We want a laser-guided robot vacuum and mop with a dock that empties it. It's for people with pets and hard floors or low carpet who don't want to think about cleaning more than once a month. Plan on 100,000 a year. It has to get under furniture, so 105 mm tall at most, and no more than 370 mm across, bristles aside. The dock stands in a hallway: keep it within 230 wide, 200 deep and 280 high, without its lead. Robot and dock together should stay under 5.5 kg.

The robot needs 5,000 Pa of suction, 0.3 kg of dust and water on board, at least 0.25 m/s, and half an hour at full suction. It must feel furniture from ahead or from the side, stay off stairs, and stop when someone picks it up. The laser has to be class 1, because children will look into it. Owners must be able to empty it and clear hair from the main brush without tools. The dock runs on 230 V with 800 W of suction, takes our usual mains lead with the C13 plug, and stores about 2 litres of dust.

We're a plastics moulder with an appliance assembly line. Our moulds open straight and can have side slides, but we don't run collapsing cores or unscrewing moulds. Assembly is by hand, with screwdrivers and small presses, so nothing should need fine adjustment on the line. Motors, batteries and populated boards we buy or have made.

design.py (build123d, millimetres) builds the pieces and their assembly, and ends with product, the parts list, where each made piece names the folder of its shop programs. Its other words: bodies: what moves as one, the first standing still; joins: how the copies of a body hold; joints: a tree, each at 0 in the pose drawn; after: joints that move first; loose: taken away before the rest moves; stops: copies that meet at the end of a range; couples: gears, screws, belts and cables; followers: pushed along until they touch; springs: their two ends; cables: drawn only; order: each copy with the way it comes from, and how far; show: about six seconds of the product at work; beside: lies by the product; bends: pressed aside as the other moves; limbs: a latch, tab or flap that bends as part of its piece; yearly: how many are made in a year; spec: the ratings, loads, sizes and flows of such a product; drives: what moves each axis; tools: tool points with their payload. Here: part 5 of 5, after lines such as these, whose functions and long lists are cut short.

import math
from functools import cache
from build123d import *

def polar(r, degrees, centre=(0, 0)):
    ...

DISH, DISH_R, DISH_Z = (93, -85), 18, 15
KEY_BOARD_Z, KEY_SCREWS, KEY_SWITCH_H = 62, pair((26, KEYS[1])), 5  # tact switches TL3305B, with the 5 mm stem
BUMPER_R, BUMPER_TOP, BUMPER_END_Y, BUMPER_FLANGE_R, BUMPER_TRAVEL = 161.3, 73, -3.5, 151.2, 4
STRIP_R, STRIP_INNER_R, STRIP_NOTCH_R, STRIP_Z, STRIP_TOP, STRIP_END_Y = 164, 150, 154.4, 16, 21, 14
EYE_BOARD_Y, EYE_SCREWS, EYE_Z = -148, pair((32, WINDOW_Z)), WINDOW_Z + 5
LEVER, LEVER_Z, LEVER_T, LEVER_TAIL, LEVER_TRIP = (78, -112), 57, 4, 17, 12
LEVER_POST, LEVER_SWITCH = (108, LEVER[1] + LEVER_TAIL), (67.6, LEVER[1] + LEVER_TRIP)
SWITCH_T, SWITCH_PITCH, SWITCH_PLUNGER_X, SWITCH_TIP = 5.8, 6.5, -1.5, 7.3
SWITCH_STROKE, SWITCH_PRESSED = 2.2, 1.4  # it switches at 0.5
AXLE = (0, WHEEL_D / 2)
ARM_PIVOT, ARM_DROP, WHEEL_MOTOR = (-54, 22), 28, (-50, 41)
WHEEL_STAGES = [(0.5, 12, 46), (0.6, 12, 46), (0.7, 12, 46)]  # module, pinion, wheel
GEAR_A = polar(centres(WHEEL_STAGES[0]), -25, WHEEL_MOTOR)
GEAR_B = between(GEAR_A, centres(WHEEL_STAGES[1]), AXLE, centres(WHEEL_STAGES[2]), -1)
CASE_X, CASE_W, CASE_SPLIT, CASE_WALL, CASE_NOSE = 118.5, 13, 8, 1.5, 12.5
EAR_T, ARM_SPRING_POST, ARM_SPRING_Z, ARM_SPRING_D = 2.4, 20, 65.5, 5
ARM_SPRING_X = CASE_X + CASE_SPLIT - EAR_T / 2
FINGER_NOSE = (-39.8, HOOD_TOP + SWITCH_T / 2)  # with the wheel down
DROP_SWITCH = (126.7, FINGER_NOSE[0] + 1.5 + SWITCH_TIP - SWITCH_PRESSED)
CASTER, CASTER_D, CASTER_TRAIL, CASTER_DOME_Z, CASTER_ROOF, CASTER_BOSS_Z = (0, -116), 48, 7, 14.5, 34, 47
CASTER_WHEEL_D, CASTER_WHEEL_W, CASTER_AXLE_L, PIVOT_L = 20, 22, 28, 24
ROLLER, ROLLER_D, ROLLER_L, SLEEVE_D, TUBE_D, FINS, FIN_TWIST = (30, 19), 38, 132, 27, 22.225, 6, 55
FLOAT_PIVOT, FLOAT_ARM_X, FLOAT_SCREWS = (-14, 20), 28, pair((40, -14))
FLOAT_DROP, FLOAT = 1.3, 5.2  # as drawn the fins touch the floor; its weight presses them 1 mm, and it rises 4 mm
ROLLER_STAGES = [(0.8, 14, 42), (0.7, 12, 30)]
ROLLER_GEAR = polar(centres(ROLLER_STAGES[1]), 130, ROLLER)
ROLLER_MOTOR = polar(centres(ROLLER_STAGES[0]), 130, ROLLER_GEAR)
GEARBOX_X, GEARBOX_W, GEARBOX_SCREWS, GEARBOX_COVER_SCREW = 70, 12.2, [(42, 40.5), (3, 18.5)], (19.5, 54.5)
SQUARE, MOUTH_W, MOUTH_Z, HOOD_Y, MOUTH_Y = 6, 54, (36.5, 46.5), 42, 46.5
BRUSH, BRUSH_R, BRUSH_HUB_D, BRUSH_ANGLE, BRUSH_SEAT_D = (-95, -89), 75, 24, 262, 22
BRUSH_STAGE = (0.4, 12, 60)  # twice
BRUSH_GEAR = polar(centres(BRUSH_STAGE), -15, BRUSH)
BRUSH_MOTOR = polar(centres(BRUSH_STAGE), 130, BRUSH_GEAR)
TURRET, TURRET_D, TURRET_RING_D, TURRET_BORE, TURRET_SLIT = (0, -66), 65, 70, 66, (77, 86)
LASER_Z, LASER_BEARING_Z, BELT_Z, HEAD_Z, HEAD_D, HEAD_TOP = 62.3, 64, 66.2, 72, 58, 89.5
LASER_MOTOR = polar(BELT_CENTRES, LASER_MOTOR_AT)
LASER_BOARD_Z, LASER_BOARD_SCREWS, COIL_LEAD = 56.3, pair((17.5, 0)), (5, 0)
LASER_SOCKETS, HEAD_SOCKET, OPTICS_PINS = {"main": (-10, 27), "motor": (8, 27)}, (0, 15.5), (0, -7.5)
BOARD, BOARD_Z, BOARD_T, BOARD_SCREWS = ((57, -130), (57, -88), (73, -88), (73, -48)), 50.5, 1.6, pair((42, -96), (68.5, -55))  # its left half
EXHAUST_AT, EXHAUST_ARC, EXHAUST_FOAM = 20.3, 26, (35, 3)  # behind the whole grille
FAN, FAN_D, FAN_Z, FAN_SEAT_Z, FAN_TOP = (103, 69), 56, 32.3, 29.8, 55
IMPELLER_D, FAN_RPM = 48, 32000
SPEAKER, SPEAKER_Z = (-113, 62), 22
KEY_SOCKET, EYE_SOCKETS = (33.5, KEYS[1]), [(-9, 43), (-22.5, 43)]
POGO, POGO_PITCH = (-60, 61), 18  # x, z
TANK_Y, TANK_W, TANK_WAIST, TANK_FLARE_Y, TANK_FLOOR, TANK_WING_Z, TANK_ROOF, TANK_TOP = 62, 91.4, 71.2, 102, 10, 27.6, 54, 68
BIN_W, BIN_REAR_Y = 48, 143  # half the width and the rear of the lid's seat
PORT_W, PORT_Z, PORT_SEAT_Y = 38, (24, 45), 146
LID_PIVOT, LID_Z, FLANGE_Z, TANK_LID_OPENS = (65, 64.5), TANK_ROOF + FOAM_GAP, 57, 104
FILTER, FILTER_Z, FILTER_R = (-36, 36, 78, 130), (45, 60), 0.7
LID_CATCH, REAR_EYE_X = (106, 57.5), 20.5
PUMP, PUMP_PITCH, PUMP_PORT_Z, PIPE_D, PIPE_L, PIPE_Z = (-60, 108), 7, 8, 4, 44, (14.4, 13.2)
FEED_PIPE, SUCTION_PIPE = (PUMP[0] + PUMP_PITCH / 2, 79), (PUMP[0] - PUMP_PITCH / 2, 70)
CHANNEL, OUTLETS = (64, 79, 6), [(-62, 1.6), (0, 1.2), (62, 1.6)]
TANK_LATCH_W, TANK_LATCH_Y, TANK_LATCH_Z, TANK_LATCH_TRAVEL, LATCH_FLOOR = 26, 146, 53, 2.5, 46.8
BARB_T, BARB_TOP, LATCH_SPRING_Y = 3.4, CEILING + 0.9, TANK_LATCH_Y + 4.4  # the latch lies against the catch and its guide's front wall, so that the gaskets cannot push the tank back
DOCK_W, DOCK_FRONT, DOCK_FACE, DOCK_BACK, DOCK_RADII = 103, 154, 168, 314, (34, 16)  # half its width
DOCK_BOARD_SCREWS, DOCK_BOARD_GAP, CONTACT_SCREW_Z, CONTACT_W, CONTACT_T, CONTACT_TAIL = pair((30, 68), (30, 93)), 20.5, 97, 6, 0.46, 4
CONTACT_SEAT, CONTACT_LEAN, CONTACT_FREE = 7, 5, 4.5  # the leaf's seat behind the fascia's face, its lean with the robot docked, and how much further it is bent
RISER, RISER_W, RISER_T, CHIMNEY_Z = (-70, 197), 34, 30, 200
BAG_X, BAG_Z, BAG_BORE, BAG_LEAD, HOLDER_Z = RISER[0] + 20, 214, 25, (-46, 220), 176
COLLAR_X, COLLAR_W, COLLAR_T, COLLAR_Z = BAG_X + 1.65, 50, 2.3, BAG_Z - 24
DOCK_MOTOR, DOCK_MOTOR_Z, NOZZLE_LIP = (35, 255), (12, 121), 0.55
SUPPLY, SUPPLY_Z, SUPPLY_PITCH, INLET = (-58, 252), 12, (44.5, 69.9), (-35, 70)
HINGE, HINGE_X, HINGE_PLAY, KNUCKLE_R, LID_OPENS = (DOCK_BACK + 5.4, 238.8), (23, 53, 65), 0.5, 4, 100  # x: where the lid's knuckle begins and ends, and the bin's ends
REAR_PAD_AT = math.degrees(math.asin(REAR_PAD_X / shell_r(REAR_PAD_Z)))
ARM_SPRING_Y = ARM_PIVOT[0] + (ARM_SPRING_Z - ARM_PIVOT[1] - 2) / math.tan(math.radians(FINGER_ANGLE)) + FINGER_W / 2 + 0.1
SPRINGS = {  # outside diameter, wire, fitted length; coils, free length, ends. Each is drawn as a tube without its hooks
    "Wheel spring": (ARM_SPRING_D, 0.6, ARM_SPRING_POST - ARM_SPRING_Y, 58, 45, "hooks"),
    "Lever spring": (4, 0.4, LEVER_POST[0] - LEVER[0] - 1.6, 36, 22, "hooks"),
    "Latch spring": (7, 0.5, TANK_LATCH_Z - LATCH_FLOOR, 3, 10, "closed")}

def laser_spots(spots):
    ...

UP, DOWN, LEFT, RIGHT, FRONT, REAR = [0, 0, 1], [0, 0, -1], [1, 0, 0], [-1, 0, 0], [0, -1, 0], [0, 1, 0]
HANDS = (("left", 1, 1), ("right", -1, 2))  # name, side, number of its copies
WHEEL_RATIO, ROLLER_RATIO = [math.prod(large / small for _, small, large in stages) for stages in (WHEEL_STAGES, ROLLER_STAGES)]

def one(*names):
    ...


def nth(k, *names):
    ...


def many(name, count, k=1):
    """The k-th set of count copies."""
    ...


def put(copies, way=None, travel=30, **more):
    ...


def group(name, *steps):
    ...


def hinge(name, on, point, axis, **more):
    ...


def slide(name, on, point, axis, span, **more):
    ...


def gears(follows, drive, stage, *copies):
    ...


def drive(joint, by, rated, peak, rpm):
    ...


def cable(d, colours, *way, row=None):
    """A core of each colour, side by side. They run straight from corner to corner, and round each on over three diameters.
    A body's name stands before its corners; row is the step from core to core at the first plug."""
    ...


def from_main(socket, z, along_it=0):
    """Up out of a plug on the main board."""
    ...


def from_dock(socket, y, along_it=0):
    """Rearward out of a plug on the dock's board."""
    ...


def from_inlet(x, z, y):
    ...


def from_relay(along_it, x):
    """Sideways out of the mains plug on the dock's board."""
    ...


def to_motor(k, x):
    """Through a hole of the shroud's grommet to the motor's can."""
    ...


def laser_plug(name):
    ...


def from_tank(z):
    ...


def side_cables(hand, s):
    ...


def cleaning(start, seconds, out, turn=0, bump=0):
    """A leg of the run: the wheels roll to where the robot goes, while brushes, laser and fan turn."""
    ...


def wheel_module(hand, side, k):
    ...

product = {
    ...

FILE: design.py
    "joints": [
        # Silicone grease on all gears and their pins, and on the caster's stem and thrust face
        # The robot only stands at the dock, and drives anywhere on its wheels
        {"name": "robot", "type": "turn-slide", "on": "dock", "moves": "robot", "at": [0, 0, 0], "axis": FRONT, "about": UP, "range": [0, 400], "loose": True, "after": {"robot.slide": 400}},
        # The bumper also gives way sideways and askew, as far as the fans in its tabs let it
        slide("bumper", "robot", (0, -BUMPER_R, STRIP_TOP), REAR, [0, BUMPER_TRAVEL]),
        *[joint for hand, side, _ in HANDS for joint in (
            hinge(f"{hand} arm", "robot", (side * CASE_X, *ARM_PIVOT), LEFT, range=[-ARM_DROP, 0], lifted=True, holds_by="load"),
            *[hinge(f"{hand} {name}", f"{hand} arm", (side * CASE_X, *spot), LEFT) for name, spot in (("wheel", AXLE), ("second gear", GEAR_B), ("first gear", GEAR_A), ("rotor", WHEEL_MOTOR))],
            slide(f"{hand} drop plunger", "robot", (side * DROP_SWITCH[0], DROP_SWITCH[1], FINGER_NOSE[1]), REAR, [0, SWITCH_STROKE]),
            hinge(f"{hand} lever", "robot", (side * LEVER[0], LEVER[1], LEVER_Z), [0, 0, side], range=[0, 8.5]),
            slide(f"{hand} bump plunger", "robot", (side * LEVER_SWITCH[0], LEVER_SWITCH[1], LEVER_Z), [-side, 0, 0], [0, SWITCH_STROKE]))],
        hinge("caster", "robot", (*CASTER, CASTER_ROOF), UP),
        hinge("caster wheel", "caster", (0, CASTER[1] + CASTER_TRAIL, CASTER_WHEEL_D / 2), LEFT),
        hinge("roller float", "robot", (0, *FLOAT_PIVOT), LEFT, range=[-FLOAT_DROP, FLOAT], lifted=True, holds_by="load"),
        *[hinge(name, "roller float", (GEARBOX_X, *spot), RIGHT) for name, spot in (("roller", ROLLER), ("roller gear", ROLLER_GEAR), ("roller rotor", ROLLER_MOTOR))],
        *[hinge(name, "robot", (*spot, DISH_Z), UP) for name, spot in (("side brush", BRUSH), ("brush gear", BRUSH_GEAR), ("brush rotor", BRUSH_MOTOR))],
        *[hinge(name, "robot", (*spot, BELT_Z), UP) for name, spot in zip(("laser", "laser pulley"), laser_spots([(0, 0), LASER_MOTOR]))],
        hinge("fan", "robot", (*FAN, FAN_Z), UP),
        slide("tank", "robot", (0, TANK_Y, TANK_ROOF), REAR, [0, 140], comes_out=True, after={"robot.slide": 400, "tank latch": TANK_LATCH_TRAVEL}),
        slide("tank latch", "tank", (0, TANK_LATCH_Y, TANK_LATCH_Z), DOWN, [0, TANK_LATCH_TRAVEL]),
        hinge("tank lid", "tank", (0, *LID_PIVOT), LEFT, range=[0, TANK_LID_OPENS], holds_by=one("Tank lid", "Tank top"), after={"robot.slide": 400, "tank latch": TANK_LATCH_TRAVEL, "tank": 140}),
        hinge("dock lid", "dock", (0, *HINGE), RIGHT, range=[0, LID_OPENS]),
        slide("bag", "dock", (COLLAR_X, RISER[1], BAG_Z), UP, [0, 110], comes_out=True, holds_by="hand", after={"dock lid": LID_OPENS}),
        slide("bag plunger", "dock", (BAG_X + SWITCH_T / 2, RISER[1], COLLAR_Z), UP, [0, SWITCH_PRESSED]),
        hinge("dock fan", "dock", (*DOCK_MOTOR, DOCK_MOTOR_Z[1]), UP)],
    "stops": [
        {"joint": "bumper", "at": 0, "between": one("Bumper strip", "Chassis")},
        {"joint": "bumper", "at": BUMPER_TRAVEL, "between": one("Bumper strip", "Chassis")},
        *[{"joint": f"{hand} arm", "at": end, "between": one(f"{hand.capitalize()} gear case", "Chassis")} for hand, _, _ in HANDS for end in (0, -ARM_DROP)],
        *[{"joint": f"{hand} lever", "at": 0, "between": [f"Bumper lever-{k}", "Shell-1"]} for hand, _, k in HANDS],
        *[{"joint": "roller float", "at": end, "between": one("Roller housing", "Chassis")} for end in (-FLOAT_DROP, FLOAT)],
        {"joint": "tank latch", "at": 0, "between": one("Tank latch", "Tank top")},
        {"joint": "tank latch", "at": TANK_LATCH_TRAVEL, "between": one("Tank latch", "Tank body")},
        {"joint": "tank lid", "at": TANK_LID_OPENS, "between": one("Tank lid", "Tank top")},
        {"joint": "bag", "at": 0, "between": one("Bag", "Bag holder")},
        {"joint": "dock lid", "at": LID_OPENS, "between": one("Dock lid", "Dock bin")}],
    "couples": [
        *[couple for hand, _, k in HANDS for couple in (
            gears(f"{hand} second gear", f"{hand} wheel", WHEEL_STAGES[2], *nth(k, "Second gear", "Axle gear")),
            gears(f"{hand} first gear", f"{hand} second gear", WHEEL_STAGES[1], *nth(k, "First gear", "Second gear")),
            gears(f"{hand} rotor", f"{hand} first gear", WHEEL_STAGES[0], *nth(k, "Wheel pinion", "First gear")))],
        gears("roller gear", "roller", ROLLER_STAGES[1], *one("Roller gear", "Roller drive gear")),
        gears("roller rotor", "roller gear", ROLLER_STAGES[0], *one("Roller pinion", "Roller gear")),
        gears("brush gear", "side brush", BRUSH_STAGE, *one("Brush gear", "Brush drive gear")),
        gears("brush rotor", "brush gear", BRUSH_STAGE, *one("Brush pinion", "Brush gear")),
        {"follows": "laser pulley", "drive": "laser", "between": one("Laser pulley", "Laser rotor"), "belt": "Belt-1"}],
    "followers": [{"joint": "bag plunger", "between": one("Bag plunger", "Bag"), "toward": 1}] + [follower for hand, _, k in HANDS for follower in (
        {"joint": f"{hand} lever", "between": [f"Bumper lever-{k}", "Bumper-1"], "toward": -1},
        {"joint": f"{hand} bump plunger", "between": nth(k, "Bump plunger", "Bumper lever"), "toward": -1},
        {"joint": f"{hand} drop plunger", "between": [f"Drop plunger-{k}", f"{hand.capitalize()} gear case-1"], "toward": -1})],
    "limbs": [{"name": "port flap", "of": "Port flap-1", "box": [[-PORT_W / 2, PORT_SEAT_Y - 1, PORT_Z[0]], [PORT_W / 2, PORT_SEAT_Y + 3, PORT_Z[1] - 6.5]],
               "at": [0, PORT_SEAT_Y + 1.2, PORT_Z[1] - 6.5], "axis": LEFT, "range": [0, 40]},
              {"name": "inlet flap", "of": "Inlet flap-1", "box": [[-MOUTH_W / 2 - 3, TANK_Y, MOUTH_Z[0] - 3], [MOUTH_W / 2 + 3, TANK_Y + 5, MOUTH_Z[1] + 0.5]],
               "at": [0, TANK_Y + 3, MOUTH_Z[1] + 0.5], "axis": LEFT, "range": [0, 65]}],
    "bends": [*[nth(k, "Dock contact", "Rear pad") for k in (1, 2)], one("Nozzle seal", "Tank body"),
              one("Roller duct", "Roller housing")],  # the bellows' front cuff is caught behind the bead of the housing's spigot and moves with it
    "springs": [
        *[spring for hand, side, k in HANDS for spring in (
            {"copy": f"Wheel spring-{k}", "from": ["robot", [side * ARM_SPRING_X, ARM_SPRING_POST, ARM_SPRING_Z]], "to": [f"{hand} arm", [side * ARM_SPRING_X, ARM_SPRING_Y, ARM_SPRING_Z]]},
            {"copy": f"Lever spring-{k}", "from": ["robot", [side * LEVER_POST[0], LEVER_POST[1], LEVER_Z + LEVER_T / 2]],
             "to": [f"{hand} lever", [side * (LEVER_POST[0] - SPRINGS["Lever spring"][2]), LEVER_POST[1], LEVER_Z + LEVER_T / 2]]})],
        {"copy": "Latch spring-1", "from": ["tank", [0, LATCH_SPRING_Y, LATCH_FLOOR]], "to": ["tank latch", [0, LATCH_SPRING_Y, TANK_LATCH_Z]]}],
    # Rails. 230 V 3.5 A: fused inlet, to the supply and through the dock board's relay to the suction motor. 19 V 1.3 A: supply, dock board, contacts,
    # rear pads, tank plug, charger chip (1 A, 16.8 V) on the main board; the pads under the nose lie in parallel. 14.4 V 15 A: battery, two 8 A blades a pole, fuse,
    # main switch (a MOSFET that the start key or the dock turns on, and the controller holds). 5 V 2 A: step-down converter on the main board. 3.3 V 0.8 A: its regulator.
    # On 14.4 V, 10.7 A with everything stalled: each wheel motor (DRV8870, 1.6 A), roller motor (DRV8870, 3.3 A, on doubled pins), brush motor (MOSFET, shunt and
    # resettable fuse, 0.6 A), fan (its own driver, 2.8 A), the converter (0.8 A).
    # On 5 V: pump and laser motor (a MOSFET each), rear eyes, light gate, speaker (PAM8302), and the laser board's bridge (DRV8838, 220 kHz), which feeds the fixed coil. The head
    # board rectifies the turning coil's current for the range finder.
    # On 3.3 V, to the controller's inputs: encoders, drop and bump switches, drop sensors, eye board with the wall sensor, keys. The pump's winding tells that the tank is in.
    # Either key, a lifted wheel or a drop sensor stops all drives, and a controller that hangs is reset by its watchdog and drops the main switch; the bag switch,
    # on the dock board's 5 V, bars the suction motor. The leads to the shell have loops, so that it can be held 100 mm up while they are plugged.
    # Each cable starts at the plug named for it; the rear drop sensors' leads run on from the side ones. The looms of the encoders, drop sensors, keys, wall sensor and rear eyes are drawn as one cable each,
    # and the plugs on the cables' ends are left out
    "cables": [
        *[core for hand, side, _ in HANDS for core in side_cables(hand, side)],
        *cable(1.1, "red black blue yellow white green", *from_main("tank", 61), (-53, -26, 61), (-38, -4, 59), (POGO[0], 26, POGO[1]), (POGO[0], TANK_Y - 10, POGO[1]), row=(1.2, 0, 0)),
        *cable(1.2, "red red black black", *from_main("roller", 62), (48, -42, 62), (47, -14, 62), (12, -14, 61), "roller float", (12, 0, ROLLER_MOTOR[1]), (32, 0, ROLLER_MOTOR[1])),
        *cable(1.3, "red black blue yellow", *from_main("fan", 64), (66, -40, 64), (76, -16, 64), (88.5, 2, 64), (88.5, 12, 64), (88.5, 28, 47), (88.5, 45.6, 47)),
        *cable(1.2, "red black", *from_main("brush", 63), (-74, -88, 63), (-85, -75.3, 63), (-85, -75.3, 55.8)),
        *cable(0.9, "red black", *from_main("speaker", 60), (-62, -66, 60), (-66, -30, 55), (-88, -20, 45), (-88, 40, 38), (-103.5, 53, 34), (-103.5, 53, SPEAKER_Z + 1.1)),
        *cable(1.6, "white", *from_main("keys", 58), (48, -84, 58), (48, -60, 58), (59, -60, 62), (59, -84, 63), (50, -104, 63), (50, KEY_SOCKET[1], 63), (*KEY_SOCKET, KEY_BOARD_Z + 0.4)),
        *cable(1.1, "red black white", *from_main("eye", 58.8), (-40.5, -116, 58.8), (-40.5, -133, 58.8), (-26, -137, 56), (-9, -133, 46),
               "bumper", (EYE_SOCKETS[0][0], EYE_BOARD_Y + BOARD_T, EYE_SOCKETS[0][1])),
        *cable(1.2, "white", "bumper", (EYE_SOCKETS[1][0], EYE_BOARD_Y + BOARD_T, EYE_SOCKETS[1][1]), (EYE_SOCKETS[1][0], -141, 43), (-34, -142.5, 43),
               *[(*polar(152.4, -a), 43) for a in (106, 116, 126, 136, 146, 156.5)]),
        *cable(0.9, "red black white yellow blue green", *from_main("laser", 62), (-30, 14, 58), (-10, 14, 54.2), laser_plug("main")),
        *cable(0.9, "red black", "robot", laser_plug("motor"), (8, -24, 54.2), (8, -24, 49.3), (20.6, -24.8, 49.3)),
        *cable(0.6, "red black", "robot", (COIL_LEAD[0], TURRET[1], LASER_BOARD_Z + BOARD_T), (COIL_LEAD[0], TURRET[1], LASER_BEARING_Z + 5.4), row=(0, 3.6, 0)),
        *cable(0.6, "red black", "laser", (COIL_LEAD[0], TURRET[1], HEAD_Z - 1.2), (COIL_LEAD[0], TURRET[1], HEAD_Z + 1.4), (4, TURRET[1] + 8, HEAD_Z + 1.4),
               (HEAD_SOCKET[0], TURRET[1] + HEAD_SOCKET[1] - 2, HEAD_Z + 4.6), row=(0, 0.7, 0)),
        *cable(1.4, "red", *from_main("pads", 60, -1), (60.5, -101, 60), (60.5, -101, 20.5), (49.5, -115, 20.5), (49.5, -115, 15.9)),
        *cable(1.4, "black", *from_main("pads", 62, 1), (63, -101, 62), (63, -101, 46), (-30, -101, 46), (-30, -101, 20.5), (-31.5, -115, 20.5), (-31.5, -115, 15.9)),
        *[core for side, z in ((1, 56), (-1, 57.3))
          for core in cable(1.2, "white", *from_tank(z), (-BIN_W - 4, BIN_REAR_Y + 2.2, z), (side * REAR_EYE_X - 7, BIN_REAR_Y + 2.2, z), (side * REAR_EYE_X - 2, TANK_LATCH_Y, z))],
        *cable(0.9, "blue black", *from_tank(60.5), (-BIN_W - 4, 130, 60.5), (PUMP[0], 130, 60.5), (PUMP[0], PUMP[1] + 16, 60.5)),
        *cable(1.2, "black", *from_tank(58.6), (-BIN_W - 4, 136, 58.6), (-56.9, 141.4, 58.6)),
        *cable(1.2, "red", *from_tank(54.7), (-BIN_W - 4, BIN_REAR_Y + 2.2, 54.7), (36, BIN_REAR_Y + 2.2, 54.7), (40.1, 147.2, 54.8)),
        *[core for colour, x in (("brown", -7), ("blue", 7))
          for core in cable(2, colour, *from_inlet(x, 3, 272), (SUPPLY[0] + x / 2, 268, 52), (SUPPLY[0] + x / 2, 286.6, 44), (SUPPLY[0] + x / 2, 286.6, SUPPLY_Z + 10))],
        *cable(2, "brown", *from_inlet(-7, 4.5, 262), (-22, 222, 100), (-10, 203, 100), (62, 203, 100), *from_relay(4, 62)[:0:-1]),
        *cable(2, "brown", *from_relay(-4, 52), (52, 201, 94), (-22, 201, 94), *to_motor(-1, -22)),
        *cable(2, "blue", *from_inlet(7, 4.5, 274), *to_motor(1, -28)),
        *cable(2, "green", *from_inlet(0, 7, DOCK_MOTOR[1]), to_motor(0, 0)[1]),
        *cable(1.5, "red black", *from_dock("supply", 203), (-40, 216, 80), (SUPPLY[0], 217.4, 50), (SUPPLY[0], 217.4, SUPPLY_Z + 10)),
        *[core for colour, side in (("red", 1), ("black", -1))
          for core in cable(1.4, colour, *from_dock("contacts", 200, side), (side * 44, 198, 91), (side * 46, 182, CONTACT_SCREW_Z + 3), (side * 48, DOCK_FACE + CONTACT_SEAT + 0.3, CONTACT_SCREW_Z + 3.4))],
        *cable(1.3, "white black", *from_dock("bag", BAG_LEAD[1]), (*BAG_LEAD, 115), (*BAG_LEAD, 160), (BAG_X + 3, RISER[1], 165), (BAG_X + 3, RISER[1], COLLAR_Z - 10.8), row=(1.4, 0, 0))],
    "drives": [
        *[drive(f"{hand} wheel", nth(k, "Wheel motor", "Wheel rotor"), 0.11, 0.5, 5200 / WHEEL_RATIO) for hand, _, k in HANDS],
        drive("roller", one("Roller motor", "Roller rotor"), 0.05, 0.24, 9500 / ROLLER_RATIO),
        drive("side brush", one("Brush motor", "Brush rotor"), 0.025, 0.1, 5000 * (BRUSH_STAGE[1] / BRUSH_STAGE[2]) ** 2),
        drive("laser", one("Laser motor", "Laser motor rotor"), 0.002, 0.008, 330),
        drive("fan", one("Fan", "Impeller"), 0.009, 0.02, FAN_RPM),
        drive("dock fan", one("Dock motor", "Dock rotor"), 0.15, 0.3, 30000)],
    "tools": [{"on": "Tank body-1", "at": [0, 105, 35], "payload_kg": 0.3}],  # water and dust
    "order": [
        put("Chassis"), put(many("Charging pad", 2), DOWN), put("Blank cap", UP), *[put(sensor, UP) for sensor in many("Drop sensor", 6)], put("Speaker", UP),
        group("caster wheel", put("Caster wheel"), put("Caster axle", LEFT, 45)),
        group("caster", put("Caster cup"), put("@caster wheel", DOWN)),
        put("@caster", DOWN, 40), put("Pivot pin-3", UP),
        *[step for hand in HANDS for step in wheel_module(*hand)],
        group("brush motor", put("Brush gear cover"), put(one("Brush motor", "Brush rotor"), UP), put(many("Brush motor screw", 2), DOWN), put("Brush pinion", DOWN)),
        put("Brush gear plate", UP, 50), put("Brush gear pin", UP), put("Brush drive gear", UP), put("Brush gear", UP), put("@brush motor", UP, 50), put(many("Brush box screw", 2), UP),
        group("roller gearbox", put("Roller gearbox"), put("Roller gear pin", LEFT), put(one("Roller motor", "Roller rotor"), RIGHT), put(many("Roller motor screw", 2), LEFT),
              put("Roller pinion", LEFT), put(one("Drive inner ring", "Drive outer ring"), LEFT), put("Roller drive gear", LEFT), put("Roller gear", LEFT), put("Roller gearbox cover", LEFT), put("Gearbox cover screw", LEFT)),
        group("roller module", put("Roller housing"), put("@roller gearbox", LEFT, 60), put(many("Gearbox screw", 2), LEFT), put("Roller duct", REAR), put("Duct frame", REAR)),
        put("@roller module", UP, 70), put(many("Trunnion screw", 2), UP), put("Inlet seal", REAR, 110),
        put("Fan seat", UP), put(one("Fan", "Impeller"), UP), put("Fan seal", UP),
        put("Bumper strip", UP, 60), put(many("Tab screw", 4), UP), put(many("Weight", 2), UP), put(many("Weight screw", 4), UP, 40),
        group("main board", put("Main board"), put("Battery plug", DOWN)),
        put("@main board", UP), put(many("Board screw", 4), UP),
        group("filter", put("Filter frame"), put("Filter seal", UP), put("Filter mesh", UP), put("Filter sponge", UP), put("Pleated filter", UP)),
        group("tank lid", put("Tank lid"), put("@filter", DOWN)),
        group("tank top", put("Tank top"), *[put(f"Rear pad-{k}", (*polar(1, 90 - side * REAR_PAD_AT), 0)) for _, side, k in HANDS]),
        group("pump", put("Pump"), put(one("Pump hose", "Suction hose"), FRONT)),
        group("tank base", put("Tank base"), put("Channel cover", DOWN), put("Pump pipe-1", UP)),

        group("tank", put("Tank body"), put("@tank base", DOWN, 45), put("Port flap", REAR), put("Inlet flap", path=[[0, 8, 0], [0, 0, 30]]), put("Lid seal", UP), put("Vent plug", UP),
              put("Pump pipe-2", UP, 55), put("@pump", UP), put("Tank socket", UP), put(many("Rear eye", 2), UP), put("Latch spring", UP),
              put("Tank latch", UP), put("@tank lid", UP), put("@tank top", UP), put(many("Tank screw", 6), UP), put("Filler plug", UP)),
        put("@tank", REAR, 110),
        group("head board", put("Head board"), put("Range finder", UP)),
        group("laser board", put("Laser board"), put("Light gate", UP)),
        group("laser head", put("Laser rotor"), put("Turning coil", DOWN), put("@head board", UP), put(many("Optics screw", 2), UP), put("Laser cover", UP), put(many("Head screw", 2), UP)),
        group("laser unit", put("Laser base"), put("@laser board", DOWN), put(many("Laser board screw", 2), DOWN),
              put(one("Laser inner ring", "Laser outer ring"), UP), put("Fixed coil", UP), put(one("Laser motor", "Laser motor rotor"), DOWN),
              put(many("Laser motor screw", 2), UP), put("Laser pulley", UP), put("@laser head", UP), put("Belt", in_place="wound")),
        group("top", put("Shell"), put("Top plate", UP), put("Exhaust foam", (*polar(-1, EXHAUST_AT), 0), 20), put("Turret cap", DOWN, 75), put("@laser unit", DOWN, 75), put(many("Laser screw", 4), DOWN), put("Key pad", DOWN), put("Key board", DOWN),
              put(many("Key screw", 2), DOWN), *[put(nth(k, "Bump switch", "Bump plunger"), DOWN) for k in (1, 2)], put(many("Bumper lever", 2), DOWN), put(many("Lever screw", 2), DOWN),
              put(many("Lever spring", 2), DOWN), put("Duct gasket", DOWN, 55), put("Air duct", DOWN, 55), put(many("Duct screw", 3), DOWN), put("Duct seal", REAR), put("Tank plug", DOWN), put(many("Plug screw", 2), DOWN)),
        put("@top", UP, 60), put(many("Shell screw", 6), DOWN, 55),
        group("eye board", put("Eye board"), put("Eye divider", FRONT)),
        group("bumper", put("Bumper"), put("Front window", REAR), put("Side window", LEFT), put("Wall sensor", LEFT),
              put("@eye board", REAR), put(many("Eye screw", 2), REAR)),
        put("@bumper", path=[[0, 0, 2.2], [0, -170, 0]]), put(many("Strip screw", 8), DOWN),
        put("Battery", DOWN, 50), put("Battery hatch", DOWN), put(many("Hatch screw", 4), DOWN),
        group("roller", put("Roller tube"), put("Roller sleeve", RIGHT, 140), put("Roller drive plug", LEFT), put("Roller idle plug", RIGHT), put("Hair seal", RIGHT), put("Roller bush", RIGHT),
              put("Pivot pin-4", RIGHT), put("Roller end cap", RIGHT)),
        put("@roller", path=[[-4.9, 0, 0], [0, 0, -50]]),
        group("guard", put("Guard"), put(many("Velvet strip", 2), DOWN), put("Scraper lip", DOWN)),
        put("@guard", DOWN),
        group("side brush", put("Brush hub"), put(many("Tuft", 3), DOWN)),
        put("@side brush", DOWN), put("Brush screw", DOWN),
        group("fascia", put("Fascia"), put(many("Dock contact", 2), REAR), put(many("Contact screw", 2), REAR), put("Beacon mask", REAR), put("Dock board", REAR), put(many("Dock board screw", 4), REAR)),
        group("dock duct", put("Dock duct front"), put("Dock duct rear", REAR)),
        group("bag holder", put("Bag holder"), put("Bag seal", LEFT), put(one("Bag switch", "Bag plunger"), LEFT)),
        group("dock bin", put("Dock bin"), put("Riser seal", DOWN), put("Grommet", UP, 130)),
        group("dock", put("Dock base"), put(many("Foot", 4), DOWN), put("Light guide", REAR, 35), put("@fascia", path=[[0, 22, 0], [0, 0, 90]]), put("@dock duct", path=[[0, 42, 0], [0, 0, 120]]),
              put("Nozzle seal", FRONT), put("Noise foam", RIGHT, 20), put("Supply", UP, 130), put(many("Supply screw", 4), UP), put("Mains inlet", REAR, 40), put(many("Inlet screw", 2), REAR),
              put(many("Inlet nut", 2), FRONT, 10), put("Motor foot", UP, 130), put("Motor shroud", UP, 130), put(many("Shroud screw", 3), UP),
              put("Lead grommet", UP), put("Shroud seal", UP), put(one("Dock motor", "Dock rotor"), UP, 130), put("Motor seal", UP), put("@dock bin", UP), put(many("Dock screw", 4), UP, 130),
              put("Motor filter", UP, 130), put("@bag holder", UP, 70), put("Bag", UP, 110), put("Dock lid seal", UP), put("Dock lid", UP), put("Pivot pin-5", LEFT), put("Pivot pin-6", RIGHT)),
        put("@dock", REAR, 60),
        group("mop", put("Mop bracket"), put("Mop cloth", DOWN)),
        put("@mop", UP)],
    "show": [
        {"move": {"dock fan": 900, "port flap": 40, "inlet flap": 65}, "seconds": 0.4, "steady": True},
        {"move": {"dock fan": 1800, "port flap": 0}, "seconds": 0.4, "steady": True},
        cleaning(0, 1.5, 400), cleaning(1.5, 1, 400, 90), cleaning(2.5, 0.3, 400, 90, BUMPER_TRAVEL), cleaning(2.8, 1, 400), cleaning(3.8, 4, 0)],
    "beside": one("Mop bracket", "Mop cloth"),  # they clip under the tank for mopping
    "spec": {"grams": 4900, "volts": 230, "watts": 800,
             "flows": [{"of": "air", "in": [0, MOUTH_Y - 6, sum(MOUTH_Z) / 2], "out": [0, FILTER[2] + 10, FILTER_Z[0] - 5], "open": {"inlet flap": 65}, "bore": 7},  # roller to filter
                       {"of": "air", "in": [12, FILTER[2], FILTER_Z[1] + 3], "out": [*FAN, FAN_TOP], "bore": 6},  # filter to fan
                       {"of": "air", "in": [0, DOCK_FACE - 2, sum(PORT_Z) / 2], "out": [BAG_X + 12, RISER[1], BAG_Z], "bore": 16},  # nozzle to bag
                       {"of": "water", "in": [*SUCTION_PIPE, PIPE_Z[1] + 1], "out": [OUTLETS[2][0], CHANNEL[1], TANK_FLOOR + 0.6], "bore": 1}]},
}
